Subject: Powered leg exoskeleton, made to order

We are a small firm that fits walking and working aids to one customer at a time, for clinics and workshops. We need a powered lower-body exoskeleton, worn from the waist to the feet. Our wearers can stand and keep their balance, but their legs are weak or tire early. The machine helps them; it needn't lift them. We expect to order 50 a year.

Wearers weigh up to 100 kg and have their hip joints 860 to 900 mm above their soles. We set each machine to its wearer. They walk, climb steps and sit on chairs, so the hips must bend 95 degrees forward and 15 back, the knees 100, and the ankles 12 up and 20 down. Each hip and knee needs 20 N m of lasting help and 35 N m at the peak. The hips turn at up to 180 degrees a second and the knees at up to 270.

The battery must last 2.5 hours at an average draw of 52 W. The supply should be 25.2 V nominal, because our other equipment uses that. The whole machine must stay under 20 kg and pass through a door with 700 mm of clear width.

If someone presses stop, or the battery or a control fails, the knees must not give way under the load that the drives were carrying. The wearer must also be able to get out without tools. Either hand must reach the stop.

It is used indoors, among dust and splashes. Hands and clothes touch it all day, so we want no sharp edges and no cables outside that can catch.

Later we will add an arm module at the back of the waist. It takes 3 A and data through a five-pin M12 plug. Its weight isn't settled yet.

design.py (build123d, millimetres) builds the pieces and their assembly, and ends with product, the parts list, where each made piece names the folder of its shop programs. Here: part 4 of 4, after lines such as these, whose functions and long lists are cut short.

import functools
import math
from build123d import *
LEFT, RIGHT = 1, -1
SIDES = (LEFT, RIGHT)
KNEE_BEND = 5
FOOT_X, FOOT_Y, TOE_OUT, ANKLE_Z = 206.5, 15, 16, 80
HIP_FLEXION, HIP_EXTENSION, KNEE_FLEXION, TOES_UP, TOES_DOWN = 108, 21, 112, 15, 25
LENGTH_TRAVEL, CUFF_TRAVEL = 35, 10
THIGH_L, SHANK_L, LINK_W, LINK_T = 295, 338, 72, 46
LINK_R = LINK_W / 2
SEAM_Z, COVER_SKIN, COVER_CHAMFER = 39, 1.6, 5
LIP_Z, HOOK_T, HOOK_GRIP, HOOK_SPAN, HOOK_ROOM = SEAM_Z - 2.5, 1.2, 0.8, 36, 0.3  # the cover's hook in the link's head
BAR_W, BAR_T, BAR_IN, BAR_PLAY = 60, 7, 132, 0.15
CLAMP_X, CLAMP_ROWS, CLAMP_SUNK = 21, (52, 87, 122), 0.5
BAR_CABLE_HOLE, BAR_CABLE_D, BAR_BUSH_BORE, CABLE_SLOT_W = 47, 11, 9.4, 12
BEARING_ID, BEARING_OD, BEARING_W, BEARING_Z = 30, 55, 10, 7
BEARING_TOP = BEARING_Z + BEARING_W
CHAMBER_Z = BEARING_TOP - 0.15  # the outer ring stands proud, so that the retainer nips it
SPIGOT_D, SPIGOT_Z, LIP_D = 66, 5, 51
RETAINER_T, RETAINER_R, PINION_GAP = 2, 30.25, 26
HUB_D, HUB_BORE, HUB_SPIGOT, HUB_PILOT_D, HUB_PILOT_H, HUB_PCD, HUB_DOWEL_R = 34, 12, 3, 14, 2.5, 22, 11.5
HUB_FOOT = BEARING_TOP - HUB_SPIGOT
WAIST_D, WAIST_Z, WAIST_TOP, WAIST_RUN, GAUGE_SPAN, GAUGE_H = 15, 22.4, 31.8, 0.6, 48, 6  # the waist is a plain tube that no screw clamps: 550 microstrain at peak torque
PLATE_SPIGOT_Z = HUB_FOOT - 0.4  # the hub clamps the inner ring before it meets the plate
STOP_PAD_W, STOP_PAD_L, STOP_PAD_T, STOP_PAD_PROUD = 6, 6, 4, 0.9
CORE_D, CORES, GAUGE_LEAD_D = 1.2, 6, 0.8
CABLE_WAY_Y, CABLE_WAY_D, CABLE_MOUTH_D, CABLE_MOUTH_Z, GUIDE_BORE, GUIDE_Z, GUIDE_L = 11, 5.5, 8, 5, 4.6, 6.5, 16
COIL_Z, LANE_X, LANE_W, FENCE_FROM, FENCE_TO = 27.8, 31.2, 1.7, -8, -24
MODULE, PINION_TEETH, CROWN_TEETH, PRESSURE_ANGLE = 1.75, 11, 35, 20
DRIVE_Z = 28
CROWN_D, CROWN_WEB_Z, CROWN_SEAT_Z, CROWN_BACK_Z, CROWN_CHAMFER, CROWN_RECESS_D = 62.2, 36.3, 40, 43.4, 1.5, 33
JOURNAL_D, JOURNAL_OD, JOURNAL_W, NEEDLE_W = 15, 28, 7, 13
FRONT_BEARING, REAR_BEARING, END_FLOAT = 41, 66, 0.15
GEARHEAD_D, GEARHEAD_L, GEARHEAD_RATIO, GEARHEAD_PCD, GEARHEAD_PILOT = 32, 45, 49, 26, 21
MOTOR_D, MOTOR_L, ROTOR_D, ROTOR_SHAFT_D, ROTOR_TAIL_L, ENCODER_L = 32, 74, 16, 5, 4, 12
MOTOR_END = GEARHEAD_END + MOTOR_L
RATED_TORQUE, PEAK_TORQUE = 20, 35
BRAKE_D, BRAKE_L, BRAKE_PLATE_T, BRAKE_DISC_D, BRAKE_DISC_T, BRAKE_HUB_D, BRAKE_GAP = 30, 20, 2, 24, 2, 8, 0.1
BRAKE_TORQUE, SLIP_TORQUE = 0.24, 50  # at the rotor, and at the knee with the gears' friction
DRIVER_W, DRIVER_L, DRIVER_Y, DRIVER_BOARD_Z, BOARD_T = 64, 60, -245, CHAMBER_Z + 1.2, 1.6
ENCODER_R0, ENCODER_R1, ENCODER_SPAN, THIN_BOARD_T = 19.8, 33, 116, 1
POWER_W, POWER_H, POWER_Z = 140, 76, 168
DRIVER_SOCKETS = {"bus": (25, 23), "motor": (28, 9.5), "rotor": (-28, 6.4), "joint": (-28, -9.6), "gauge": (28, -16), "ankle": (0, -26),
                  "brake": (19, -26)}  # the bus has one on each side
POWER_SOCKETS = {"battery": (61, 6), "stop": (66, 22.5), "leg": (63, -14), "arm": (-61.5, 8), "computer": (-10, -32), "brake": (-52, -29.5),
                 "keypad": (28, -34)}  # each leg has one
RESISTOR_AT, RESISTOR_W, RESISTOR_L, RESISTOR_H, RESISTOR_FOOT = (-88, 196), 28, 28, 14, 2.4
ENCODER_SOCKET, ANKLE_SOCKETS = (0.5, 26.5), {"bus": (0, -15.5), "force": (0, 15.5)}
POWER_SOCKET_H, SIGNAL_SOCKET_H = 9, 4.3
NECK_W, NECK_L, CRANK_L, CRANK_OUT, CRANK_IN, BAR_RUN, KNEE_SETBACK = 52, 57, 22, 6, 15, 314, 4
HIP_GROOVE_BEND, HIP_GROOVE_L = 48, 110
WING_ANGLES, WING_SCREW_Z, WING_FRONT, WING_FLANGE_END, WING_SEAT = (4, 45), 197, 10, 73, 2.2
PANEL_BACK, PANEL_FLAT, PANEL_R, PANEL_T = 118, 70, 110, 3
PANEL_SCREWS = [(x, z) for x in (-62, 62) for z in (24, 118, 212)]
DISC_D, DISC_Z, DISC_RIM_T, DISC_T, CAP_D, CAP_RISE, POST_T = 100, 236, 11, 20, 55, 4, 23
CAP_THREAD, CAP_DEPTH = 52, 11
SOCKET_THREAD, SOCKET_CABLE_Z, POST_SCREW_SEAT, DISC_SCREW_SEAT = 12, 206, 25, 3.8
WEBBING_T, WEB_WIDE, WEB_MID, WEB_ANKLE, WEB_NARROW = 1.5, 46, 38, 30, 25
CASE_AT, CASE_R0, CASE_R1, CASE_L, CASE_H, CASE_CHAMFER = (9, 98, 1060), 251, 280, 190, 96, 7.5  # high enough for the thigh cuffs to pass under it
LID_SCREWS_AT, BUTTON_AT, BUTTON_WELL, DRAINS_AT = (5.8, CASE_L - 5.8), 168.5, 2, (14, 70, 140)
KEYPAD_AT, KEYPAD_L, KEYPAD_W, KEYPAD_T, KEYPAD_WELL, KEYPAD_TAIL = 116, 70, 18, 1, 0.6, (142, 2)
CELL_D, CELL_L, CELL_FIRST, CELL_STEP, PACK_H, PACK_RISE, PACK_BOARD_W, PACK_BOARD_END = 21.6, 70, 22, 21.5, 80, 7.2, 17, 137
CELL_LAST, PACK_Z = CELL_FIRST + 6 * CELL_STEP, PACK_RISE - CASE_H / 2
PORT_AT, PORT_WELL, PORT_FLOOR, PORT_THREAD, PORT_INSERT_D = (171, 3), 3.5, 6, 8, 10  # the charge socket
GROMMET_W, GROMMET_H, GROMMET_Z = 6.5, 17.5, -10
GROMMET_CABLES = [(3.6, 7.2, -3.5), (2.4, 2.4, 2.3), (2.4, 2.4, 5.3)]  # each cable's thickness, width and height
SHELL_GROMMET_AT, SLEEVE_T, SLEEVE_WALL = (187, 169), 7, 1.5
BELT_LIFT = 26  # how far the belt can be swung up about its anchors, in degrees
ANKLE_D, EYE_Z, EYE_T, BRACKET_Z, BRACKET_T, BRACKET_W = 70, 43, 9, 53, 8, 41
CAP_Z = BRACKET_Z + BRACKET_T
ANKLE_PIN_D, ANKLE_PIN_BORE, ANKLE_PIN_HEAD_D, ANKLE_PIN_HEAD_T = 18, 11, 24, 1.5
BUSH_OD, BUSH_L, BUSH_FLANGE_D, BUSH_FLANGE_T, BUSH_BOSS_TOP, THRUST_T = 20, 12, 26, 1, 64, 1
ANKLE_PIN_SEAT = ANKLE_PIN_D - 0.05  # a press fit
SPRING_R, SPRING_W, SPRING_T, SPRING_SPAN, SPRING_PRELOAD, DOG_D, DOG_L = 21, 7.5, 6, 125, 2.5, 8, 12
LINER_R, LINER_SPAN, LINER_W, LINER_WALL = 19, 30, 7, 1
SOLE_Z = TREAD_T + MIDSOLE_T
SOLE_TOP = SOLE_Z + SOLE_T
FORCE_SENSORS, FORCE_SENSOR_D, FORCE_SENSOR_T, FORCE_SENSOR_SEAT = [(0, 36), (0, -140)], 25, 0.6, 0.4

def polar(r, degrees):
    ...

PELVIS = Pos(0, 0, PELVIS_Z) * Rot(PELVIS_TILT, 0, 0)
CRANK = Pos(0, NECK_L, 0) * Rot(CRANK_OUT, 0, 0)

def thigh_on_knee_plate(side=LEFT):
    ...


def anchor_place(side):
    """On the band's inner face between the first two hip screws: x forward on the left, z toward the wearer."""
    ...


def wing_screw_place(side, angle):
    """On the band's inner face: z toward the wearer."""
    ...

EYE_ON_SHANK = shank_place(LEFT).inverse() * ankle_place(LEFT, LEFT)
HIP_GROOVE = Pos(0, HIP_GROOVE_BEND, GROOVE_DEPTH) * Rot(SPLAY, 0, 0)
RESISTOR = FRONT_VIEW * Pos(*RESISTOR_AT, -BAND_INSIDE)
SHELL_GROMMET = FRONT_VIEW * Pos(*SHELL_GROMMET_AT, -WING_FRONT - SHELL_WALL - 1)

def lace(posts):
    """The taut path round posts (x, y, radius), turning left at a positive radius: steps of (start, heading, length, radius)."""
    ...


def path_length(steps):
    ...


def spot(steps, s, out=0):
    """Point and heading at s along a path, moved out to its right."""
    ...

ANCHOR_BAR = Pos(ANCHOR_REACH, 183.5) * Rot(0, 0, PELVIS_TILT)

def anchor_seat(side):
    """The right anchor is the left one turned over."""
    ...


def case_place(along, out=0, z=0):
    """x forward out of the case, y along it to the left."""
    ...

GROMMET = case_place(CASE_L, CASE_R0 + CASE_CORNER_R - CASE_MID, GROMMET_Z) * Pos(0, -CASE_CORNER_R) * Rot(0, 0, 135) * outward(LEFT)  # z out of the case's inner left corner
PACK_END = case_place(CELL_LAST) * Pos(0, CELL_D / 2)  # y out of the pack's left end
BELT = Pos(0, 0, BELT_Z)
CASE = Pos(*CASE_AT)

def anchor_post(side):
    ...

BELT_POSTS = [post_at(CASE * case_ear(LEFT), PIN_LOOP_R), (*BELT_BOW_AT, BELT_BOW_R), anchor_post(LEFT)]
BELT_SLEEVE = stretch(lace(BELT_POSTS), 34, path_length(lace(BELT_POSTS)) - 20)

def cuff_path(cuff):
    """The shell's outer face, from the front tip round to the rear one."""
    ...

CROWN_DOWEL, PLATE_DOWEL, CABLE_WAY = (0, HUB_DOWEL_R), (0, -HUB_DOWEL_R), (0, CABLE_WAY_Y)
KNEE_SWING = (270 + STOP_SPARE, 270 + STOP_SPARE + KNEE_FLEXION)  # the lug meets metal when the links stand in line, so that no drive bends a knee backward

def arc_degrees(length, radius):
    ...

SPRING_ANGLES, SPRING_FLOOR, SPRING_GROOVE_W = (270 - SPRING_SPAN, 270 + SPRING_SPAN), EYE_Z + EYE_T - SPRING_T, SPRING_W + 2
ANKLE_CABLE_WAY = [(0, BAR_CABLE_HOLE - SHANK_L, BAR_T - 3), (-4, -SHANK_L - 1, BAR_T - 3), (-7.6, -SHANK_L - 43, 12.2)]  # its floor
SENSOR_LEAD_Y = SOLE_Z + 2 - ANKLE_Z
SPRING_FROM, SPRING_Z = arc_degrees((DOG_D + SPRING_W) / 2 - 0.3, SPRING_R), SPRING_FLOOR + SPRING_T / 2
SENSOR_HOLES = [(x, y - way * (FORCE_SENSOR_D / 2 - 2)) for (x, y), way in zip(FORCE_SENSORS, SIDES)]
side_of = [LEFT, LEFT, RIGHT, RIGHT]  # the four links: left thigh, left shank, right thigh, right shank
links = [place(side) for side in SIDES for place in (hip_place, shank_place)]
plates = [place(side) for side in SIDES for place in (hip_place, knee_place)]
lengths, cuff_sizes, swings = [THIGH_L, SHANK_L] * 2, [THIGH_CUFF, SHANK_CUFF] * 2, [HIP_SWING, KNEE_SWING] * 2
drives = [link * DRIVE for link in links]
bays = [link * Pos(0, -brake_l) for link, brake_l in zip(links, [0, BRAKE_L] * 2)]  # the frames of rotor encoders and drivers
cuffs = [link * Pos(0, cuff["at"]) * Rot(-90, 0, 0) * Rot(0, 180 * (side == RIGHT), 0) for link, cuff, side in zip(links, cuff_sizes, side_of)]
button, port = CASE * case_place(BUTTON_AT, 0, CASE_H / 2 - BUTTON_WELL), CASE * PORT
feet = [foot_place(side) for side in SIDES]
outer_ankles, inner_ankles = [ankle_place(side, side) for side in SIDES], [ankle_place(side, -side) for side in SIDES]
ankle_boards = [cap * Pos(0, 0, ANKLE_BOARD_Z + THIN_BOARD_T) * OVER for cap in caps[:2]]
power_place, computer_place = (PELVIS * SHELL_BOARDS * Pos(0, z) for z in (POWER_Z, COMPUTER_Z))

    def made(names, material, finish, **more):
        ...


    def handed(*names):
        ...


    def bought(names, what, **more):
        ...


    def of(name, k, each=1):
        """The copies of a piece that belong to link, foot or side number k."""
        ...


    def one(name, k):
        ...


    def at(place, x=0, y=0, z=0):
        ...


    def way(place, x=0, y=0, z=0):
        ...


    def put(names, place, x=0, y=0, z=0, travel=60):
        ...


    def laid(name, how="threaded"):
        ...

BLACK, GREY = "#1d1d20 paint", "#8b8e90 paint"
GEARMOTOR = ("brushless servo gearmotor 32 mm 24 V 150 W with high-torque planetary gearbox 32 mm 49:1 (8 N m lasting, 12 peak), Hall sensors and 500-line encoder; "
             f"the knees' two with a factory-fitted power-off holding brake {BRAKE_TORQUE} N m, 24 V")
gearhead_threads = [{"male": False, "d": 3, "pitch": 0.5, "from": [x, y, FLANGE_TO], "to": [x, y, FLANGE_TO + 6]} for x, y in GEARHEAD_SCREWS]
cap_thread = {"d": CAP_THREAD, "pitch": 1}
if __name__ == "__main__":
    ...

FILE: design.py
    pieces = {
        **made(["Pelvic band", "Lumbar post", "Ankle cap", *handed("Thigh body", "Shank body")], "aluminium 6061-T6", "#1d1d20 anodised aluminium"),
        **made(["Lumbar disc"], "aluminium 6061-T6", "#1d1d20 anodised aluminium",
               threads=[{"male": False, **cap_thread, "from": [0, 0, DISC_T - 2], "to": [0, 0, DISC_T - CAP_DEPTH]}]),
        **made(["Lumbar cap"], "aluminium 6061-T6", "#1d1d20 anodised aluminium",
               threads=[{"male": True, **cap_thread, "from": [0, 0, DISC_T - 8.5], "to": [0, 0, DISC_T - 4]}]),
        **made(["Belt anchor", "Strap lug", "Heel bracket", "Sole", *handed("Hip plate", "Knee plate", "Ankle bar")], "aluminium 7075-T6", "#1d1d20 anodised aluminium"),
        **made(["Pinion block", "Motor flange", "Bearing spacer", "Pinion spacer"], "aluminium 6061-T6", "aluminium"),
        **made(["Crown gear", "Bevel pinion"], "case-hardening steel 16MnCr5", "steel"),
        **made(["Output hub"], "alloy steel 42CrMo4", "blackened steel"),
        **made(["Ankle pin"], "stainless steel 303", "stainless steel"),
        **made(["Bearing retainer", "Clamp strip", "Crown shim"], "stainless steel 304", "stainless steel"),
        **made(handed("Toe lug"), "stainless steel 304", BLACK),
        **made(["Rear shell", *handed("Shell wing"), "Thigh cover", "Shank cover", "Hip cable cover", "Knee cable cover", "Ankle disc"], "PA12", BLACK),
        **made(["Ankle cable liner", "Gear guard"], "PA12", "white plastic"),
        **made(["Lumbar panel", "Thigh cuff", "Shank cuff"], "PA12", GREY),
        **made(["Battery case", "Battery lid"], "PA12", "#3b3c3e paint"),
        **made(["Lumbar pad", "Thigh pad", "Shank pad"], "foam", "#96979a foam"),
        **made(["Heel pad", "Heel pad back", "Battery cushion", "Lid gasket", "Midsole"], "foam", "#3b3c3e foam"),
        **made(["Thigh strap", "Shank strap", "Buckle strap", "Anchor strap", "Toe strap"], "fabric", "#8b8e90 fabric"),
        **made(["Belt strap", "Ankle strap", "Ankle flap", "Heel strap"], "fabric", "#3b3c3e fabric"),
        **made(["Tread", "Insole"], "rubber NR", "black rubber"),
        **made(["Thermal pad"], "silicone", "grey rubber"),  # gap filler, loaded with ceramic
        **made(["Power board", "Driver board", "Joint encoder board", "Ankle encoder board"], "FR4", "green"),
        "Motor stator": {"bought": GEARMOTOR, "finish": "stainless steel", "grams": 255},
        "Motor rotor": {"bought": GEARMOTOR, "finish": "steel", "grams": 70},
        "Knee brake": {"bought": GEARMOTOR, "finish": "blackened steel", "grams": 75},
        "Knee brake disc": {"bought": GEARMOTOR, "finish": "steel", "grams": 8},
        "Rotor encoder": {"bought": GEARMOTOR, "finish": "black plastic", "grams": 12},
        "Gearhead": {"bought": GEARMOTOR, "finish": "steel", "grams": 130, "threads": gearhead_threads},
        "Gearhead output": {"bought": GEARMOTOR, "finish": "steel", "grams": 98},
        "Gearhead sun": {"bought": GEARMOTOR, "finish": "steel", "grams": 1.3},
        "Output bearing inner": {"bought": "crossed roller bearing 30 x 55 x 10, sealed", "finish": "steel", "material": "bearing steel 100Cr6", "grams": 42},
        "Output bearing outer": {"bought": "crossed roller bearing 30 x 55 x 10, sealed", "finish": "steel", "material": "bearing steel 100Cr6", "grams": 78},
        "Needle bearing inner": {"bought": "needle roller bearing NA4902 15 x 28 x 13", "finish": "steel", "material": "bearing steel 100Cr6", "grams": 12},
        "Needle bearing outer": {"bought": "needle roller bearing NA4902 15 x 28 x 13", "finish": "steel", "material": "bearing steel 100Cr6", "grams": 22},
        **bought(["Pinion bearing inner", "Pinion bearing outer"], "BEARING 6902"),
        "Pinion circlip": {"bought": "circlip DIN 471 15 x 1", "material": "spring steel", "finish": "blackened steel", "flexible": True, "grams": 0.7},
        "Ankle clip": {"bought": "circlip DIN 471 17 x 1", "material": "spring steel", "finish": "blackened steel", "flexible": True, "grams": 0.8},
        "Pinion shim": {"bought": "shim ring DIN 988 15 x 21 x 0.3", "material": "spring steel", "finish": "steel"},
        "Encoder ring magnet": {"bought": "ring magnet 38 x 34 x 4, diametral", "finish": "nickel", "grams": 6},
        "Strain gauge": {"bought": "foil strain gauge, shear half bridge 350 ohm", "finish": "#b8742c plastic", "grams": 0.02},
        "Foot force sensor": {"bought": "thin film force sensor 25 mm, 150 kg", "finish": "black plastic", "grams": 1},
        "Control computer": {"bought": "single-board computer 85 x 56, 5 V 4 W", "finish": "green plastic", "grams": 46},
        "Brake resistor": {"bought": "aluminium-clad wirewound resistor 6.8 ohm, pulse-proof", "material": "aluminium 6063-T6", "finish": "gold", "grams": 14},
        "Battery": {"bought": "lithium-ion battery pack 25.2 V 6 Ah 151 Wh with protection board, 30 A fuse, thermistor and XT60 socket", "finish": "blue plastic", "grams": 530},
        "Emergency stop button": {"bought": "latching emergency stop switch 12 mm, mushroom head, twist release, 2 NC, 30 V 1 A, IP65", "finish": "red plastic", "grams": 16,
                                  "threads": [{"male": True, "d": 12, "pitch": 0.75, "from": [0, 0, 0], "to": [0, 0, -12]}]},
        "Keypad": {"bought": "membrane keypad 70 x 18, 3 keys and 3 LEDs, self-adhesive, IP67", "finish": "#3b3c3e plastic", "grams": 3},
        "Charge socket": {"bought": "JACK 5.5x2.1"},

        "Port insert": {"bought": "knurled heat-set insert M8 x 1, 10 x 6", "material": "brass C360", "finish": "brass",
                        "threads": [{"male": False, "d": PORT_THREAD, "pitch": 1, "from": [0, 0, 0], "to": [0, 0, -PORT_FLOOR]}]},
        "Battery grommet": {"bought": "strain relief grommet for three cables, one flat 3.6 x 7.2 and two round 2.4 mm", "material": "rubber EPDM", "finish": "black rubber"},
        "Belt sleeve": {"bought": "neoprene cable sleeve 38 mm", "material": "foam", "finish": "#3b3c3e fabric"},
        "Ankle elastomer": {"bought": f"polyurethane spring strip 7.5 x 6, 90 Shore A, cut {SPRING_PRELOAD} over its fitted length", "material": "TPU", "finish": "#c8641e rubber"},
        "Stop pad": {"bought": f"polyurethane buffer strip, D profile 6 x 6, 70 Shore D, cut {STOP_PAD_T} long", "material": "TPU", "finish": "#c8641e rubber"},
        "Arm module socket": {"bought": "panel socket M12, 5 pins, 60 V 16 A", "finish": "nickel", "grams": 14,
                              "threads": [{"male": True, "d": SOCKET_THREAD, "pitch": 1, "from": [0, 0, DISC_T - CAP_DEPTH], "to": [0, 0, -3]}]},
        **bought(["Buckle socket", "Buckle tongue"], "side-release buckle 38 mm, dual adjust", material="acetal (POM)", finish="black plastic"),
        **bought(["Toe buckle socket", "Toe buckle tongue"], "side-release buckle 25 mm, dual adjust", material="acetal (POM)", finish="#8b8e90 plastic"),
        "Strap slider": {"bought": "tri-glide slider 38 mm", "material": "acetal (POM)", "finish": "black plastic"},
        "Ankle bush": {"bought": "flanged plain bush 18 x 20 x 12, steel-backed bronze and PTFE", "material": "phosphor bronze", "finish": "tin"},
        "Ankle thrust washer": {"bought": "thrust washer 18 x 26 x 1, bronze and PTFE", "material": "phosphor bronze", "finish": "tin"},
        "Cable bush": {"bought": "nylon sleeve 10.9 x 9.4, 4 long", "material": "PA6", "finish": "white plastic"},
        "Cable guide": {"bought": "nylon sleeve 5.4 x 4.6, 16 long", "material": "PA6", "finish": "white plastic"},
        "Cuff washer": {"bought": "large washer ISO 7093 5.3 x 15 x 1.2", "material": "stainless steel 304", "finish": "stainless steel"},
        "Ankle magnet": {"bought": "disc magnet 6 x 2.5, diametral, N35", "finish": "nickel", "grams": 0.5},
        "Button nut": {"bought": "ISO4035 M12x0.75"},
        "Belt pin": {"bought": "ISO2338 5x60"},
        **bought(["Lid insert", "Cover insert"], "INSERT M3x4"),
        "Plate dowel": {"bought": "ISO2338 3x10"},
        "Crown dowel": {"bought": "ISO2338 3x8"},
        **bought(["Hip dowel", "Block dowel"], "ISO2338 4x12"),
        "Spring dog": {"bought": "ISO2338 8x12"},
        # Every screw in aluminium or steel is locked: clamp and cuff screws, which are loosened to fit the wearer, by a nylon patch, the others by thread lock
        **bought(["Retainer screw", "Encoder screw", "Driver screw"], "ISO7380 M3x8"),
        **bought(["Shell screw", "Anchor screw"], "ISO7380 M4x10", finish="blackened steel"),
        **{name: {"bought": size, "finish": "blackened steel"} for name, size in (
            ("Post screw", "ISO4762 M5x35"), ("Disc screw, thread lock", "ISO4762 M5x16"), ("Hip screw", "ISO4762 M6x45"), ("Hub screw", "ISO7380 M5x8"),
            ("Plate screw", "ISO4762 M5x16"),
            ("Block screw", "ISO4762 M4x16"), ("Flange screw", "ISO4762 M3x16"), ("Gearhead screw", "ISO4762 M3x8"), ("Cuff screw", "ISO7380 M5x12"),
            ("Cover screw", "ISO10642 M3x16"), ("Lid screw", "ISO10642 M3x8"), ("Clamp screw", "ISO10642 M4x14"),
            ("Outer cap screw", "ISO10642 M3x16"), ("Inner cap screw", "ISO4762 M3x20"), ("Ankle board screw", "ISO4762 M2x4"),
            ("Bracket screw", "ISO10642 M4x10"), ("Lug screw", "ISO7380 M3x6"), ("Resistor screw", "ISO7380 M3x6"),
            ("Power board screw", "TAPPING 2.9x8"), ("Computer screw", "TAPPING 2.2x6.5"), ("Panel screw", "TAPPING 2.9x9.5"))},
    }

    bodies, joins, joints, couples, drive_list, stops, springs, cables = {"pelvis": []}, [], [], [], [], [], [], []
    link_names = [f"{hand} {link}" for hand in ("left", "right") for link in ("thigh", "shank")]
    joint_names = [f"{hand} {joint}" for hand in ("left", "right") for joint in ("hip", "knee")]
    above = ["pelvis", "left knee plate", "pelvis", "right knee plate"]
    below = [f"{hand} {bar}" for hand in ("left", "right") for bar in ("knee plate", "ankle bar")]
    body_of = ["Thigh body left-1", "Shank body left-1", "Thigh body right-1", "Shank body right-1"]
    plate_of = ["Hip plate left-1", "Knee plate left-1", "Hip plate right-1", "Knee plate right-1"]
    bar_of = ["Knee plate left-1", "Ankle bar left-1", "Knee plate right-1", "Ankle bar right-1"]

    def kind(k, piece):
        """The thigh's or the shank's copy of a piece, for link k."""
        return one(f"{('Thigh', 'Shank')[k % 2]} {piece}", k // 2)

    def cable_cover(k):
        return one(f"{('Hip', 'Knee')[k % 2]} cable cover", k // 2)

    for k, (link, side, name, joint) in enumerate(zip(links, side_of, link_names, joint_names)):
        turning = ["Output bearing inner", "Output hub", "Plate dowel", "Crown dowel", "Encoder ring magnet", "Crown gear", "Crown shim", "Cable guide"]
        bodies.setdefault(above[k], []).extend([plate_of[k], cable_cover(k), *[one(n, k) for n in turning], *of("Strain gauge", k, 2), *of("Stop pad", k, 2),
                                                *of("Plate screw", k, 4), *of("Hub screw", k, 6)])
        singles = ["Output bearing outer", "Needle bearing outer", "Pinion bearing outer", "Bearing retainer", "Joint encoder board", "Pinion block", "Bearing spacer", "Motor flange",
                   "Gearhead", "Motor stator", "Rotor encoder", "Gear guard", "Thermal pad", "Driver board"]
        pairs = ["Cover insert", "Cover screw", "Encoder screw", "Block dowel", "Cuff screw", "Cuff washer"]
        fours = ["Retainer screw", "Block screw", "Flange screw", "Gearhead screw", "Driver screw"]
        bodies[name] = [body_of[k], kind(k, "cover"), *[c for names, each in ((singles, 1), (pairs, 2), (fours, 4)) for n in names for c in of(n, k, each)]]
        bodies[f"{joint} pinion"] = [one(n, k) for n in ("Bevel pinion", "Pinion shim", "Pinion spacer", "Pinion circlip", "Gearhead output", "Needle bearing inner", "Pinion bearing inner")]
        bodies[f"{joint} rotor"] = [one("Motor rotor", k), one("Gearhead sun", k)]
        bodies[f"{name} cuff"] = [kind(k, "cuff"), kind(k, "pad"), kind(k, "strap"), one("Buckle socket", k), one("Buckle tongue", k), one("Strap slider", k)]
        bodies[below[k]] = [*of("Clamp strip", k, 2), *of("Clamp screw", k, 6)]
        if k % 2:
            bodies[above[k]].append(one("Cable bush", k // 2))
            joins.append([one("Cable bush", k // 2), plate_of[k], "glue"])
            bodies[name].append(one("Knee brake", k // 2))
            bodies[f"{joint} rotor"].append(one("Knee brake disc", k // 2))
        swing = [end - 270 - KNEE_BEND for end in KNEE_SWING] if k % 2 else [-HIP_FLEXION, HIP_EXTENSION]
        shaft = {"type": "hinge", "on": name, "at": at(drives[k]), "axis": way(drives[k], z=1)}
        # Hip and knee ranges are the controller's; just beyond them the link's lug meets a buffer, then the end of its slot
        joints += [
            {"name": joint, "type": "hinge", "on": above[k], "moves": name, "at": at(link, z=BEARING_Z + BEARING_W / 2), "axis": way(link, z=side), "range": swing},
            {"name": f"{joint} pinion", "moves": f"{joint} pinion", **shaft},
            {"name": f"{joint} rotor", "moves": f"{joint} rotor", **shaft},
            {"name": f"{name} length", "type": "slide", "on": name, "moves": below[k], "at": at(link, 0, CLAMP_ROWS[1] - lengths[k], BAR_T), "axis": way(link, y=-1),
             "range": [0, LENGTH_TRAVEL], "lifted": True, "holds_by": [of("Clamp strip", k, 2)[0], body_of[k]]},
            {"name": f"{name} cuff height", "type": "slide", "on": name, "moves": f"{name} cuff", "at": at(link, 0, cuff_sizes[k]["at"]), "axis": way(link, y=1),
             "range": [0, CUFF_TRAVEL], "holds_by": [of("Cuff washer", k, 2)[0], kind(k, "cuff")]}]
        stops += [{"joint": f"{name} length", "at": 0, "between": [of("Clamp screw", k, 6)[2], body_of[k]]},
                  {"joint": f"{name} length", "at": LENGTH_TRAVEL, "between": [of("Clamp screw", k, 6)[0], body_of[k]]},
                  *[{"joint": f"{name} cuff height", "at": end, "between": [of("Cuff screw", k, 2)[0], kind(k, "cuff")]} for end in (0, CUFF_TRAVEL)]]
        couples += [{"follows": f"{joint} pinion", "drive": joint, "ratio": side * CROWN_TEETH / PINION_TEETH, "between": [one("Bevel pinion", k), one("Crown gear", k)]},
                    {"follows": f"{joint} rotor", "drive": f"{joint} pinion", "ratio": GEARHEAD_RATIO, "between": [one("Gearhead sun", k), one("Gearhead output", k)], "unit": True}]
        # The motor has 28 mN m/A and 0.25 ohm, and takes 6.1 A lasting and 10.7 A peak; 156:1, 75% efficient. Unloaded, a joint runs 330 degrees a second at 25.2 V.
        # Without power the brakes lock the knees; the hips follow the wearer, who can step with stiff legs or open the buckles
        drive_list.append({"joint": joint, "by": [one("Motor stator", k), one("Motor rotor", k)], "rated": RATED_TORQUE, "peak": PEAK_TORQUE, "speed": 270 if k % 2 else 180, "brake": bool(k % 2)})
        # The thermal pad sticks by its own tack; a strap is sewn to its buckle's tongue, and looped through the socket and the slider, which hold its length by friction
        joins += [[one(a, k), b, how] for a, b, how in (
            ("Plate dowel", plate_of[k], "press"), ("Crown dowel", one("Output hub", k), "press"),
            ("Encoder ring magnet", one("Output hub", k), "glue"), ("Cable guide", plate_of[k], "glue"), ("Gear guard", body_of[k], "glue"),
            ("Pinion circlip", one("Bevel pinion", k), "snap"), ("Thermal pad", body_of[k], "glue"), ("Buckle tongue", kind(k, "strap"), "sew"))]
        joins += [[kind(k, "strap"), one(name, k), "tie"] for name in ("Buckle socket", "Strap slider")]
        # The cable cover lies in silicone and peels off; the pad is held by hook and loop over the cuff's screws; inserts are set hot
        joins += [[cable_cover(k), plate_of[k], "glue"], [kind(k, "pad"), kind(k, "cuff"), "glue"], [kind(k, "cover"), body_of[k], "snap"],
                  *[[c, one("Output hub", k), "glue"] for c in of("Strain gauge", k, 2)],
                  *[[c, plate_of[k], "glue"] for c in of("Stop pad", k, 2)], *[[c, body_of[k], "press"] for c in of("Block dowel", k, 2)],
                  *[[c, kind(k, "cover"), "press"] for c in of("Cover insert", k, 2)]]

    for n, (hand, side, ankle) in enumerate(zip(("left", "right"), SIDES, outer_ankles)):
        bar, bracket, lugs = bar_of[2 * n + 1], one("Heel bracket", n), [one("Toe lug left", n), one("Toe lug right", n)]
        bodies[f"{hand} ankle bar"] += [bar, *[one(c, n) for c in ("Ankle pin", "Ankle clip", "Ankle magnet")], *of("Ankle elastomer", n, 2)]
        singles = ["Heel bracket", "Ankle cap", "Ankle bush", "Ankle thrust washer", "Spring dog", "Ankle disc", "Ankle encoder board", "Ankle cable liner", "Ankle strap", "Ankle flap",
                   "Heel strap", "Heel pad", "Heel pad back", "Sole", "Midsole", "Tread", "Insole", "Toe lug left", "Toe lug right", "Toe buckle socket", "Toe buckle tongue"]
        pairs = ["Strap lug", "Outer cap screw", "Inner cap screw", "Ankle board screw", "Foot force sensor", "Toe strap"]
        bodies[f"{hand} foot"] = [one("Heel bracket", n + 2), one("Ankle cap", n + 2), *of("Strap lug", n + 2, 2),
                                  *[c for names, each in ((singles, 1), (pairs, 2), (["Lug screw"], 4), (["Bracket screw"], 8)) for name in names for c in of(name, n, each)]]
        swing = [KNEE_BEND - TOES_UP, KNEE_BEND + TOES_DOWN]
        joints.append({"name": f"{hand} ankle", "type": "hinge", "on": f"{hand} ankle bar", "moves": f"{hand} foot", "at": at(ankle, z=BRACKET_Z), "axis": way(ankle, z=side),
                       "range": swing, "lifted": True})
        stops += [{"joint": f"{hand} ankle", "at": end, "between": [bracket, bar]} for end in swing]
        springs += [{"copy": c, "from": [f"{hand} ankle bar", at(ankle, *polar(SPRING_R, 270 + turn * (SPRING_SPAN + arc_degrees(SPRING_GROOVE_W / 2, SPRING_R))), SPRING_Z)],
                     "to": [f"{hand} foot", at(ankle, *polar(SPRING_R, 270 + turn * arc_degrees(DOG_D / 2, SPRING_R)), SPRING_Z)]}
                    for c, turn in zip(of("Ankle elastomer", n, 2), SIDES)]
        joins += [[one(a, n), b, how] for a, b, how in (
            ("Ankle pin", bar, "press"), ("Ankle clip", one("Ankle pin", n), "snap"), ("Ankle magnet", one("Ankle pin", n), "glue"), ("Spring dog", bracket, "press"),
            ("Ankle bush", bracket, "press"), ("Ankle cable liner", bracket, "glue"), ("Heel pad", one("Heel strap", n), "sew"), ("Heel pad back", one("Heel strap", n), "sew"),
            ("Midsole", one("Sole", n), "glue"), ("Tread", one("Midsole", n), "glue"), ("Insole", one("Sole", n), "glue"))]
        # Straps are sewn loops at their lugs; the toe straps adjust at both halves of their buckle
        (left_rear, left_front), (right_front, right_rear) = (of("Strap lug", cap, 2) for cap in (n, n + 2)[::side])
        joins += [[one(strap, n), lug, "tie"] for strap, lug in (("Heel strap", left_rear), ("Heel strap", right_rear), ("Ankle strap", left_front), ("Ankle flap", right_front))]
        joins += [*[[c, one("Sole", n), "glue"] for c in of("Foot force sensor", n, 2)], *[[c, plate_of[2 * n], "press"] for c in of("Hip dowel", n, 2)],
                  *[[strap, c, "tie"] for strap, lug, half in zip(of("Toe strap", n, 2), lugs, ("tongue", "socket")) for c in (lug, one(f"Toe buckle {half}", n))]]

    # The lumbar pad is held by hook and loop over the panel's screws; inserts are set hot; the belt is a sewn loop at pins and anchors, and adjusts at both halves of its buckle
    joins += [["Lumbar pad-1", "Lumbar panel-1", "glue"], *[[c, "Battery-1", "glue"] for c in of("Battery cushion", 0, 2)],
              *[[c, "Battery case-1", "press"] for c in (*of("Lid insert", 0, 2), "Port insert-1", "Battery grommet-1")], *[[c, "Battery case-1", "glue"] for c in of("Belt pin", 0, 2)],
              ["Belt strap-1", "Belt anchor-1", "tie"], ["Belt strap-1", "Belt pin-1", "tie"], ["Buckle strap-1", "Belt pin-2", "tie"],
              ["Buckle strap-1", "Buckle tongue-5", "tie"], ["Anchor strap-1", "Buckle socket-5", "tie"], ["Anchor strap-1", "Belt anchor-2", "tie"],
              ["Belt sleeve-1", "Belt strap-1", "sew"], ["Battery grommet-2", "Shell wing left-1", "press"],
              ["Lid gasket-1", "Battery case-1", "glue"], ["Battery lid-1", "Battery case-1", "snap"], ["Keypad-1", "Battery lid-1", "glue"]]

    bodies["belt"] = ["Battery case-1", "Battery-1", "Battery lid-1", "Lid gasket-1", "Keypad-1", "Battery grommet-1", "Port insert-1", "Charge socket-1",
                      "Emergency stop button-1", "Button nut-1",
                      "Belt strap-1", "Belt sleeve-1", "Buckle strap-1", "Anchor strap-1", "Buckle socket-5", "Buckle tongue-5",
                      *[c for name in ("Belt pin", "Battery cushion", "Lid insert", "Lid screw") for c in of(name, 0, 2)]]
    joints.append({"name": "belt", "type": "hinge", "on": "pelvis", "moves": "belt", "at": at(anchor_seat(LEFT) * ANCHOR_BAR), "axis": [-1, 0, 0], "range": [0, BELT_LIFT],
                   "flexes": "Belt strap-1"})
    slings = [[strap, "pelvis", "belt"] for strap in ("Belt strap-1", "Anchor strap-1")]

    def lead(d, *corners):
        """A cable along straight runs between corners (body, place, x, y, z), bent at a little over three diameters; a point that also has a heading lies on a curve."""
        points = [(place * Pos(x, y, z)).position for _, place, x, y, z, *_ in corners]
        runs = [(b - a).normalized() for a, b in zip(points, points[1:])]
        through = [(corners[0][0], points[0], runs[0])]
        for (body, place, _, _, _, *heading), point, into, out in zip(corners[1:], points[1:], runs, runs[1:]):
            reach = max(3.2 * d * math.tan(math.radians(into.get_angle(out)) / 2), 1)
            steps = [(0, Vector(way(place, *heading)))] if heading else [(-reach, into), (reach, out)]
            through += [(body, point + step * run, run) for step, run in steps if (point + step * run - through[-1][1]).length > 0.5]
        through.append((corners[-1][0], points[-1], runs[-1]))
        cables.append({"d": d, "finish": "black rubber", "through": [[body, [round(v, 2) for v in p], [round(v, 4) for v in run]] for body, p, run in through]})

    def on(body, place, *points):
        return [(body, place, *point) for point in points]

    def driver_socket(k, name, side=1, rise=7):
        """Down into a socket of link k's driver."""
        x, y = DRIVER_SOCKETS[name]
        top = DRIVER_BOARD_Z + BOARD_T + (POWER_SOCKET_H if name in ("bus", "motor") else SIGNAL_SOCKET_H)
        return on(link_names[k], bays[k], (side * x, DRIVER_Y + y, top + rise), (side * x, DRIVER_Y + y, top))

    def ring(hand, r, angles, z):
        return [(hand * polar(r, a)[0], polar(r, a)[1], z) for a in angles]

    def coil(k, hand, z, first=0):
        """Under the gear guard the cable stands on edge and lies one and a quarter turns round the hub's waist, like a clock spring, which opens as the joint bends."""
        def point(angle, r, opening):
            (x, y), (run_x, run_y) = polar(r, angle), polar(1, angle + 90 - opening)
            return hand * x, y, z, hand * run_x, run_y
        turning = ((135, 11.7, 2), (180, 12, 2), (225, 12.4, 2), (270, 12.8, 3), (315, 13.4, 4), (360, 14.2, 5), (400, 15.4, 8))
        return [*on(above[k], plates[k], *[point(*p) for p in turning[first:]]),
                *on(link_names[k], links[k], point(520, 28, 24), (-hand * LANE_X, FENCE_FROM + 2, z, 0, -1), (-hand * LANE_X, -190, z))]

    def power_socket(name, side=1):
        x, y = POWER_SOCKETS[name]
        return side * x, y, BOARD_T + 3

    # Rails and their cables
    # 25.2 V battery, 28 A peak, fused 30 A in the pack and on the board: flat cable 2 x 2.5 mm2, 3.6 x 7.2, in the left belt strap's sleeve to the power board.
    # Charge socket, 29.4 V 2 A, and the keypad's power key and charge lamp: to the pack's protection board, which switches the pack's output.
    # Keypad, 3.3 V: five cores beside the battery cable to the power board, for the start and mode keys and the armed and fault lamps.
    # 25.2 V drives, 6 A a leg lasting and 12 A peak, each leg behind a stop relay and a 12 A fuse of its own: through the hip to its driver and on to the knee's.
    #   The cable is a ribbon, 1.2 x 7.2, of six FEP cores of 0.5 mm2 in 0.05 strands: two for each pole, one to a contact, and the CAN pair.
    #   Where it passes plate and hub it is slit into single cores, a bundle 3.6 across, so that it is never bent edgewise.
    # 25.2 V arm module, 3 A, behind the right leg's relay, fused 4 A: flat cable with the CAN pair to the lumbar socket.
    # 5 V, 2 A, from the power board's converter, fused 2 A: ribbon to the control computer, with the serial line to the power board's controller.
    # Stop button, fused 0.5 A: four cores beside the battery cable. One contact carries the relays' coil current; the other clears a latch that also holds them off.
    # Brake resistor, 4.6 A in pulses: two cores to the power board's chopper, which opens at 31 V on either leg, with the relays shut or open.
    # Each motor, 10.7 A peak: three cores of 1 mm2 to its driver, which draws 6 A from the bus at most.
    # Its Hall sensors and rotor encoder, the joint's encoder and the hub's strain gauges: a lead each to that driver, 3.3 V.
    # Each knee's brake, 0.18 A to release and half of that to stay open: a twisted pair to the brake output of the knee's driver, fused 0.5 A.
    #   It lives on the leg's rail behind the stop relay, so the stop button, a flat pack, a blown fuse or a dead driver lets its springs lock the knee.
    # Ankle board, 3.3 V: a pair from the knee's driver, and beside it three cores with the ankle's angle and both foot forces. Each force sensor: a flat lead to the ankle board.
    # All four drivers are alike: the hips' ankle and brake sockets and the knees' second bus sockets stay empty. Leads in the ankle's open grooves are potted in silicone.
    def in_case(*points):
        return [("belt", CASE * case_place(along, out), 0, 0, z) for along, out, z in points]

    tail_at, tail_out = KEYPAD_TAIL
    tail_top, board_top = CASE_H / 2 - KEYPAD_WELL, PACK_Z + PACK_H
    lead(1.6, *on("belt", port, (0, 0, -13)), *in_case((*PORT_AT, -19)), *on("belt", CASE * PACK_END, (PORT_AT[1], 2, -19)))
    lead(1, *in_case((tail_at, tail_out - 2.5, tail_top), (tail_at, tail_out - 2.5, board_top - 2), (PACK_BOARD_END, tail_out - 2.5, board_top - 2)))
    heights = [GROMMET_Z + z for _, _, z in GROMMET_CABLES]
    starts = [on("belt", CASE * PACK_END, (-2, 2, heights[0])), on("belt", button, (0, 0, -24)) + in_case((BUTTON_AT, 0, heights[1])),
              in_case((tail_at, tail_out + 2.5, tail_top), (tail_at, tail_out + 2.5, 33), (BUTTON_AT - 1, 8.3, 33), (BUTTON_AT - 1, 8.3, heights[2]))]
    sleeve = [spot(BELT_SLEEVE, f * path_length(BELT_SLEEVE), (SLEEVE_WALL - SLEEVE_T - WEBBING_T) / 2)[0] for f in (0, 0.35, 0.65, 1)]
    sleeve.append((anchor_post(LEFT)[0] - 8, anchor_post(LEFT)[1] + 3))
    for (d, _, z), start, socket in zip(GROMMET_CABLES, starts, ("battery", "stop", "keypad")):
        level_z = SHELL_GROMMET_AT[1] + z
        x, y, top = power_socket(socket)
        end = [(x + 36, y, top), (POWER_W / 2, y, top)] if socket != "keypad" else [(POWER_W / 2 + 20, y, top + 11), (x, y, top + 11), (x, y, BOARD_T + SIGNAL_SOCKET_H)]
        lead(d, *start, *on("belt", CASE * GROMMET, (0, z, -8), (0, z, 12)), *on("belt", Pos(0, 0, CASE_AT[2] + GROMMET_Z + z), *[(*p, 0) for p in sleeve]),
             *on("pelvis", PELVIS * SHELL_GROMMET, (0, z, 11), (0, z, -18)), *on("pelvis", PELVIS, (180, 72, level_z), (152, 112, level_z), (115, 128, max(POWER_Z + y, 150))),
             *on("pelvis", power_place, *end))
    x, y, top = power_socket("arm")
    lead(1.6, *on("pelvis", power_place, (-POWER_W / 2, y, top), (x - 21, y, top), (x - 21, y + 16, 13), (-40, 33, 13)),
         *on("pelvis", PELVIS, (0, 128, 209), (0, 163.5, 209), (0, 163.5, 229), (0, 170, 235)))
    x, y, top = power_socket("brake")
    for end, lane in zip(SIDES, (11, 8)):
        tip = end * (RESISTOR_L / 2 + 9)
        lead(1.6, *on("pelvis", power_place, (x + 2 * end, -POWER_H / 2, top), (x + 2 * end, y - lane - 18, top), (RESISTOR_AT[0] - lane / 2, y - lane - 18, lane)),
             *on("pelvis", PELVIS * RESISTOR, (-lane / 2, tip, lane + 8), (0, tip, RESISTOR_H / 2 + 1)))
    x, y, top = power_socket("computer")
    lead(1, *on("pelvis", power_place, (x, y, top), (x, y, top + 9)), *on("pelvis", computer_place, (x, 24.5, top + 9), (x, 24.5, BOARD_T + 8.5)))

    for k, (link, bay, plate, side, name) in enumerate(zip(links, bays, plates, side_of, link_names)):
        hand = side * (-1 if k % 2 else 1)  # the way in x to which the joint's loop turns
        if k % 2 == 0:
            x, y, top = power_socket("leg", side)
            groove = plate * HIP_GROOVE
            feed = [*on("pelvis", power_place, (x + side * 2, y, top), (x + side * 30, y, top)),
                    *on("pelvis", PELVIS, *[(side * x, y, 150) for x, y in ((122, 126), (160, 104), (184, 62), (187, 11))]),
                    *on("pelvis", groove, (0, HIP_GROOVE_L - 10, -1.1), (0, 0, -1.1))]
        else:
            thigh, hole = links[k - 1], BAR_CABLE_HOLE - THIGH_L
            feed = [*driver_socket(k - 1, "bus", side)[::-1], *on(link_names[k - 1], thigh, (side * 20, DRIVER_Y + 10, 34.5), (side * 20, DRIVER_Y - 20, 33), (side * 10, -283, 31), (side * KNEE_SETBACK, -283, 12.9)),
                    *on(above[k], thigh, (side * KNEE_SETBACK, hole + 0.8, 12.9), (side * KNEE_SETBACK, hole + 0.8, 1.9)),
                    *on(above[k], plate * CRANK, (0, CRANK_L, 1.9), (0, 0, 1.9))]
        lead(CORE_D, *feed, *on(above[k], plate, (*CABLE_WAY, 1.9), (*CABLE_WAY, COIL_Z), (-hand * 4, CABLE_WAY_Y - 0.2, COIL_Z, -hand * 0.97, -0.24)), *coil(k, hand, COIL_Z),
             *on(name, link, (-hand * 28, -208, 35.6)), *driver_socket(k, "bus", -hand))
        # The gauges' lead runs along the ribbon's lower edge
        low, skin = COIL_Z - (CORES * CORE_D + GAUGE_LEAD_D) / 2, WAIST_D / 2 + 0.7
        lead(GAUGE_LEAD_D, *on(above[k], plate, *ring(hand, skin + 0.1, range(-5, -176, -17), low + 3)))
        lead(GAUGE_LEAD_D, *on(above[k], plate, *ring(hand, skin, (170,), low + 1), *ring(hand, skin + 1, (200,), low)), *coil(k, hand, low, 3),
             *on(name, bay, (-hand * 32, -205, low), (-hand * 32, DRIVER_Y - 6, 29)), *driver_socket(k, "gauge", rise=5))
        lead(1.2, *on(name, link, (ENCODER_SOCKET[0] - 3, ENCODER_SOCKET[1] - 2, 22), *ring(1, 25, range(110, 171, 20), 22), (-25, -22, 22), (-31.7, -38, 22)),
             *on(name, bay, (-31.7, DRIVER_Y + 12, 22), (-31, DRIVER_Y - 1, 32)), *driver_socket(k, "joint", rise=8))
        lead(2, *on(name, link, (MOTOR_D / 2 - 0.5, 8 - MOTOR_END, DRIVE_Z + 3), (17, -MOTOR_END - 8, 38)), *on(name, bay, (15, DRIVER_Y + 20, 38)), *driver_socket(k, "motor", rise=9))
        lead(1.2, *on(name, bay, (-13.5, -MOTOR_END - ENCODER_L / 2, DRIVE_Z + 3), (-17.5, -MOTOR_END - ENCODER_L / 2 - 3, 31), (-16, DRIVER_Y + 14, 31)), *driver_socket(k, "rotor"))
        if k % 2:
            outlet = -MOTOR_END - BRAKE_L / 2
            lead(1.6, *on(name, link, (BRAKE_D / 2, outlet, DRIVE_Z), (18.5, outlet - 4, DRIVE_Z), (18.5, outlet - 20, 33)), *driver_socket(k, "brake", rise=9))

    for n, (hand, side, ankle, foot) in enumerate(zip(("left", "right"), SIDES, outer_ankles, feet)):
        k, sole, bar = 2 * n + 1, f"{hand} foot", f"{hand} ankle bar"
        ya = ANKLE_CABLE_WAY[0][1]
        for lane in (-0.6, 0.6):
            across = Pos(lane, 0, 0)
            way_down = [*driver_socket(k, "ankle")[::-1], *on(link_names[k], links[k], (0, -284 - BRAKE_L, 30), (0, -318, 24), (0, -318, 13.5)),
                        *on(bar, links[k], (0, ya + 0.6, 13.5), (0, ya + 0.6, 5.2), *[(side * x, y + 0.8, z + 1.2) for x, y, z in ANKLE_CABLE_WAY[1:]]),
                        *on(sole, ankle, (0, LINER_R, CAP_Z + 2))]
            lead(1.2, *[(body, place * across, *point) for body, place, *point in way_down],
                 *on(sole, ankle_boards[n], (lane, ANKLE_SOCKETS["bus"][1], THIN_BOARD_T + SIGNAL_SOCKET_H)))
        for (_, y), turn in zip(SENSOR_HOLES, SIDES):
            lane, low = 0.6 * turn, SENSOR_LEAD_Y + ANKLE_Z - 1
            lead(0.6, *on(sole, foot, (0, y, SOLE_TOP - FORCE_SENSOR_SEAT), (0, y, SOLE_Z + 0.8), (0, lane, SOLE_Z + 0.8), (side * 8, lane, low), (side * (CAP_Z - 0.6), lane, low),
                          (side * (CAP_Z - 0.6), lane, ANKLE_Z - 17)), *on(sole, ankle_boards[n], (lane, ANKLE_SOCKETS["force"][1], THIN_BOARD_T + SIGNAL_SOCKET_H)))

    # The cores are drawn through plate and hub and coiled before the gear guards go on, and get their plug housings afterwards; the order leaves them out
    def drive_steps(k):
        d = drives[k]
        front, rear = ([one(f"{name} bearing {ring}", k) for ring in ("outer", "inner")] for name in ("Needle", "Pinion"))
        motor = [one(n, k) for n in ("Gearhead", "Gearhead output", "Gearhead sun", "Motor stator", "Motor rotor", "Rotor encoder")]
        if k % 2:
            motor += [one(n, k // 2) for n in ("Knee brake", "Knee brake disc")]
        return [{"put": [one("Pinion block", k)]}, put(front, d, z=1), put([one("Bearing spacer", k), one("Pinion spacer", k)], d, z=1), put(rear, d, z=1),
                put(one("Pinion shim", k), d, z=-1), put(one("Bevel pinion", k), d, z=-1), put(one("Pinion circlip", k), d, z=1, travel=20),
                {"group": f"motor {k + 1}", "steps": [{"put": motor}, put(one("Motor flange", k), d, z=-1), put(of("Gearhead screw", k, 4), d, z=-1)]},
                put(f"@motor {k + 1}", d, z=1), put(of("Flange screw", k, 4), d, z=1, travel=150)]

    def link_steps(k):
        link = links[k]
        def down(*names):
            return [put(c, link, z=1) for c in names]
        return [{"put": [body_of[k]]},
                *down([one("Output bearing outer", k), one("Output bearing inner", k)], one("Bearing retainer", k), of("Retainer screw", k, 4),
                      one("Joint encoder board", k), of("Encoder screw", k, 2), of("Block dowel", k, 2)),
                {"group": f"drive {k + 1}", "steps": drive_steps(k)}, *down(f"@drive {k + 1}", of("Block screw", k, 4))]

    def plate_steps(k):
        plate = plates[k]
        top = put(one("Cable bush", k // 2), links[k - 1], z=1) if k % 2 else put(of("Hip dowel", k // 2, 2), PELVIS, z=1)
        return [{"put": [plate_of[k]]}, top, put([one("Plate dowel", k), one("Cable guide", k), *of("Stop pad", k, 2)], plate, z=1)]

    def hub_steps(k):
        link = links[k]
        hub = [{"put": [one("Output hub", k)]}, put([one("Encoder ring magnet", k), one("Crown dowel", k)], link, z=1),
               *[put(c, plates[k], x=x) for c, x in zip(of("Strain gauge", k, 2), SIDES)]]
        return [{"group": f"hub {k + 1}", "steps": hub}, put(f"@hub {k + 1}", link, z=1), *[put(c, link, z=-1) for c in (of("Plate screw", k, 4), cable_cover(k))],
                *[put(c, link, z=1) for c in (*[one(n, k) for n in ("Gear guard", "Crown shim", "Crown gear")], of("Hub screw", k, 6))]]

    def closing_steps(k):
        """Once the bar below lies in its groove: clamp, driver and cover."""
        link = links[k]
        cover = [{"put": [kind(k, "cover")]}, put(of("Cover insert", k, 2), link, z=-1)]
        hooked = {"put": [f"@cover {k + 1}"], "turn": {"at": at(link, 0, LINK_R, SEAM_Z), "axis": way(link, x=-1), "angle": 3},
                  "path": [way(link, y=-HOOK_GRIP), way(link, z=60)]}
        return [put(of("Clamp strip", k, 2), link, z=1), put(of("Clamp screw", k, 6), link, z=-1),
                *[put(c, link, z=1) for c in (one("Thermal pad", k), one("Driver board", k), of("Driver screw", k, 4))],
                {"group": f"cover {k + 1}", "steps": cover}, hooked, put(of("Cover screw", k, 2), link, z=-1)]

    def cuff_steps(k):
        link, cuff = links[k], cuffs[k]
        return [put(kind(k, "cuff"), link, z=-1), *[put(of(c, k, 2), link, z=-1) for c in ("Cuff washer", "Cuff screw")],
                put(kind(k, "pad"), cuff, z=(1, -1)[k // 2], travel=140),
                put([one("Buckle socket", k), one("Buckle tongue", k)], link, z=-1), put(one("Strap slider", k), link, z=-1), laid(kind(k, "strap"))]

    def foot_steps(n):
        outer, inner, foot = outer_ankles[n], inner_ankles[n], feet[n]
        bracket = [{"put": [one("Heel bracket", n)]}, put(one("Ankle cable liner", n), outer, z=1), put([one("Ankle bush", n), one("Spring dog", n)], outer, z=-1)]
        cap = [{"put": [one("Ankle cap", n)]}, put(one("Ankle encoder board", n), outer, z=-1), put(of("Ankle board screw", n, 2), outer, z=-1)]
        hinged = [{"put": [bar_of[2 * n + 1]]}, put(one("Ankle pin", n), outer, z=-1), put([one("Ankle magnet", n), *of("Ankle elastomer", n, 2)], outer, z=1),
                  {"group": f"bracket {n + 1}", "steps": bracket},
                  *[put(c, outer, z=1) for c in (f"@bracket {n + 1}", one("Ankle thrust washer", n), one("Ankle clip", n), of("Strap lug", n, 2))],
                  {"group": f"ankle cap {n + 1}", "steps": cap}, put(f"@ankle cap {n + 1}", outer, z=1), put(of("Outer cap screw", n, 2), outer, z=-1)]
        plain = [{"put": [one("Heel bracket", n + 2)]}, put(one("Ankle disc", n), inner, z=-1), put(of("Strap lug", n + 2, 2), inner, z=1),
                 put(one("Ankle cap", n + 2), inner, z=1), put(of("Inner cap screw", n, 2), inner, z=-1)]
        return [{"put": [one("Sole", n)]}, put([one("Toe lug left", n), one("Toe lug right", n)], foot, z=-1), put(of("Lug screw", n, 4), foot, z=-1),
                put(of("Foot force sensor", n, 2), foot, z=1), put(one("Insole", n), foot, z=1),
                *[step for name, steps, ankle in ((f"outer ankle {n + 1}", hinged, outer), (f"inner ankle {n + 1}", plain, inner))
                  for step in ({"group": name, "steps": steps}, {"put": [f"@{name}"], "path": [way(foot, z=-10), way(ankle, z=60)]})],
                *[put(c, foot, z=-1) for c in (of("Bracket screw", n, 8), one("Midsole", n), one("Tread", n))],
                *[laid(one(c, n)) for c in ("Heel strap", "Ankle strap", "Ankle flap")], put(one("Heel pad", n), foot, z=1, travel=90), put(one("Heel pad back", n), foot, y=1),
                put([one("Toe buckle socket", n), one("Toe buckle tongue", n)], foot, z=1), *map(laid, of("Toe strap", n, 2))]

    def leg_steps(n):
        thigh, shank = 2 * n, 2 * n + 1
        return [*link_steps(thigh), {"group": f"plate {thigh + 1}", "steps": plate_steps(thigh)}, put(f"@plate {thigh + 1}", links[thigh], z=-1), *hub_steps(thigh),
                {"group": f"plate {shank + 1}", "steps": plate_steps(shank)}, put(f"@plate {shank + 1}", links[thigh], z=-1), *closing_steps(thigh),
                {"group": f"shank {n + 1}", "steps": link_steps(shank)}, put(f"@shank {n + 1}", links[shank], z=1), *hub_steps(shank),
                {"group": f"foot {n + 1}", "steps": foot_steps(n)}, put(f"@foot {n + 1}", links[shank], z=-1), *closing_steps(shank), *cuff_steps(thigh), *cuff_steps(shank)]

    lid = [{"put": ["Battery lid-1"]}, put(["Keypad-1", "Emergency stop button-1"], CASE, z=1), put("Button nut-1", CASE, z=-1)]
    battery = [{"put": ["Battery case-1"]}, put(of("Lid insert", 0, 2) + of("Belt pin", 0, 2), CASE, z=1, travel=90),
               put("Port insert-1", CASE, z=-1), put("Charge socket-1", CASE, z=-1),
               {"put": ["Battery grommet-1"], "path": [way(CASE * GROMMET, z=-12), way(CASE * case_place(CASE_L), y=-12), [0, 0, 80]]},
               put("Battery-1", CASE, z=1, travel=110), put([*of("Battery cushion", 0, 2), "Lid gasket-1"], CASE, z=1), {"group": "lid", "steps": lid},
               put("@lid", CASE, z=1), put(of("Lid screw", 0, 2), CASE, z=1)]
    wing = [{"put": ["Shell wing left-1"]}, {"put": ["Battery grommet-2"], "path": [way(PELVIS, y=20), way(PELVIS, x=-60)]}]
    order = [{"put": ["Pelvic band-1"]}, put("Lumbar post-1", PELVIS, z=1), put(of("Post screw", 0, 2), PELVIS, z=1, travel=80),
             *[put(c, PELVIS, y=1) for c in ("Lumbar disc-1", of("Disc screw, thread lock", 0, 4), "Arm module socket-1", "Lumbar cap-1")],
             *[step for n in range(2) for step in ({"group": f"leg {n + 1}", "steps": leg_steps(n)}, put(f"@leg {n + 1}", PELVIS, z=-1))],
             put(of("Hip screw", 0, 8), PELVIS, z=1, travel=90),
             *[put(c, PELVIS * anchor_place(side), z=1, travel=30) for n, side in enumerate(SIDES) for c in (one("Belt anchor", n), of("Anchor screw", n, 2))],
             {"group": "wing", "steps": wing}, *[{"put": [name], "path": [way(PELVIS, -side * 90), way(PELVIS, y=-200)]} for name, side in zip(("@wing", "Shell wing right-1"), SIDES)],
             *[put(f"Shell screw-{5 + n}", PELVIS * wing_screw_place(side, a), z=1) for n, (side, a) in enumerate((s, a) for s in SIDES for a in WING_ANGLES)],
             *[put(c, PELVIS, y=-1, travel=180) for c in ("Rear shell-1", of("Shell screw", 0, 4), ["Power board-1", "Control computer-1", "Brake resistor-1"],
                                                         of("Power board screw", 0, 4) + of("Computer screw", 0, 4) + of("Resistor screw", 0, 2),
                                                         "Lumbar panel-1", of("Panel screw", 0, 6), "Lumbar pad-1")],
             {"group": "battery", "steps": battery}, put("@battery", CASE, y=-1), put(["Buckle socket-5", "Buckle tongue-5"], CASE, y=-1),
             *map(laid, ("Belt strap-1", "Buckle strap-1", "Anchor strap-1")), put("Belt sleeve-1", BELT, -1, 1)]

    def stride(swinging, hip, knee, ankle, other_hip, other_knee, other_ankle, seconds):
        standing = "right" if swinging == "left" else "left"
        angles = zip(("hip", "knee", "ankle") * 2, [swinging] * 3 + [standing] * 3, (hip, knee, ankle, other_hip, other_knee, other_ankle))
        return {"move": {f"{hand} {joint}": angle for joint, hand, angle in angles}, "seconds": seconds}

    show = [*[stride(hand, *pose) for hand in ("left", "right") for pose in ((-30, 62, 4, 4, 0, -4, 0.7), (-26, 2, 8, 17, 14, -8, 0.6))],
            stride("left", -72, 88, 0, 0, 0, 0, 1), stride("left", 0, 0, 0, 0, 0, 0, 0.7), stride("right", -72, 88, 0, 0, 0, 0, 1), stride("right", 0, 0, 0, 0, 0, 0, 0.7)]

    def fit(place, z, diameter, size):
        return {"at": at(place, z=z), "d": diameter, "size": size}

    def faces(frame, *points, within=0.03):
        return [{"at": at(frame, *point), "place": within} for point in points]

    def flanks(frame, width, y):
        """The two faces that guide a length slide."""
        return faces(frame, *[(way * width / 2, y, BAR_T / 2) for way in SIDES])

    eye = at(EYE_ON_SHANK, z=EYE_Z + EYE_T / 2)
    seat = [fit(Pos(), BEARING_Z + BEARING_W / 2, BEARING_OD, "H7"), *faces(Pos(), (0, LIP_D / 2 + 1, BEARING_Z), (0, RETAINER_R, CHAMBER_Z))]
    spigot = [fit(Pos(), BEARING_Z + 3, BEARING_ID, [-0.015, 0.01]), *faces(Pos(), (0, BEARING_ID / 2 + 1.5, BEARING_Z), (HUB_PCD / 2, 0, PLATE_SPIGOT_Z), within=0.05)]
    close_sizes = {
        **{name: seat + flanks(Pos(), BAR_W + BAR_PLAY, CLAMP_ROWS[1] - n) for link, n in (("Thigh body", THIGH_L), ("Shank body", SHANK_L)) for name in handed(link)},
        **dict.fromkeys(handed("Hip plate"), spigot),
        **{name: spigot + flanks(thigh_on_knee_plate(side), BAR_W, CLAMP_ROWS[1] - THIGH_L) for name, side in zip(handed("Knee plate"), SIDES)},
        **{name: [fit(Pos(side * eye[0], *eye[1:]), 0, ANKLE_PIN_SEAT, "JS7"), *flanks(Pos(), BAR_W, CLAMP_ROWS[1] - SHANK_L)] for name, side in zip(handed("Ankle bar"), SIDES)},
        "Output hub": [fit(Pos(), BEARING_TOP - HUB_SPIGOT / 2, BEARING_ID, "h7"), fit(Pos(), CROWN_WEB_Z + 1, HUB_PILOT_D, "h7"),
                       *faces(Pos(), (0, BEARING_ID / 2 + 1, BEARING_TOP), (HUB_PCD / 2, 0, HUB_FOOT), within=0.05)],
        "Ankle pin": [fit(Pos(), EYE_Z + EYE_T / 2, ANKLE_PIN_D, "h7")],
        "Heel bracket": [fit(Pos(), BRACKET_Z + BRACKET_T / 2, BUSH_OD, "H7")],
        "Pinion block": [fit(Pos(), FRONT_BEARING + NEEDLE_W / 2, JOURNAL_OD, "H7")],
        "Bevel pinion": [fit(Pos(), FRONT_BEARING + NEEDLE_W / 2, JOURNAL_D, [0, 0.012])],
        "Bearing spacer": faces(Pos(), (JOURNAL_OD / 2 - 1, 0, REAR_BEARING))}
    tolerances = {name: {"general": "ISO 2768-mK", "features": features} for name, features in close_sizes.items()}

    # The wearer's weight on one heel and against the ankle's stop, and what the hip's peak torque and the knee's slipping brake set on cuffs, lumbar panel and belt
    torques = [PEAK_TORQUE, SLIP_TORQUE]
    loads = [{"on": "Sole-1", "newtons": 1000, "way": [0, 0, -1], "at": at(feet[0], *FORCE_SENSORS[0], SOLE_TOP)},
             *[{"on": kind(k, "cuff"), "newtons": round(-1000 * torques[k] / cuff_sizes[k]["at"]), "way": way(cuffs[k], x=1),
                "at": at(cuffs[k], *spot(steps, 0.75 * path_length(steps))[0])}
               for k, steps in enumerate(map(cuff_path, cuff_sizes[:2]))],
             {"on": "Lumbar panel-1", "newtons": 200, "way": way(PELVIS, y=1), "at": at(PELVIS, 0, PANEL_BACK - PANEL_T, PANEL_SCREWS[1][1])},
             {"on": "Belt anchor-1", "newtons": 300, "way": way(Rot(0, 0, math.degrees(lace(BELT_POSTS)[-1][1])), x=-1), "at": at(anchor_seat(LEFT) * ANCHOR_BAR)},
             {"joint": "left ankle", "newton_metres": 75}, *[{"joint": joint, "newton_metres": torque} for joint, torque in zip(joint_names, torques)]]

    product = {
        "name": "Powered lower-body exoskeleton",
        "yearly": 50,
        "pieces": pieces,
        "bodies": bodies,
        "joins": joins,
        "joints": joints,
        "stops": stops,
        "couples": couples,
        "springs": springs,
        "slings": slings,
        "drives": drive_list,
        "cables": cables,
        "tolerances": tolerances,
        "balances": True,  # the wearer keeps the balance
        "order": order,
        "show": show,
        "spec": {"grams": 15000, "volts": 25.2, "watts": 52, "run_hours": 2.5, "loads": loads},
    }
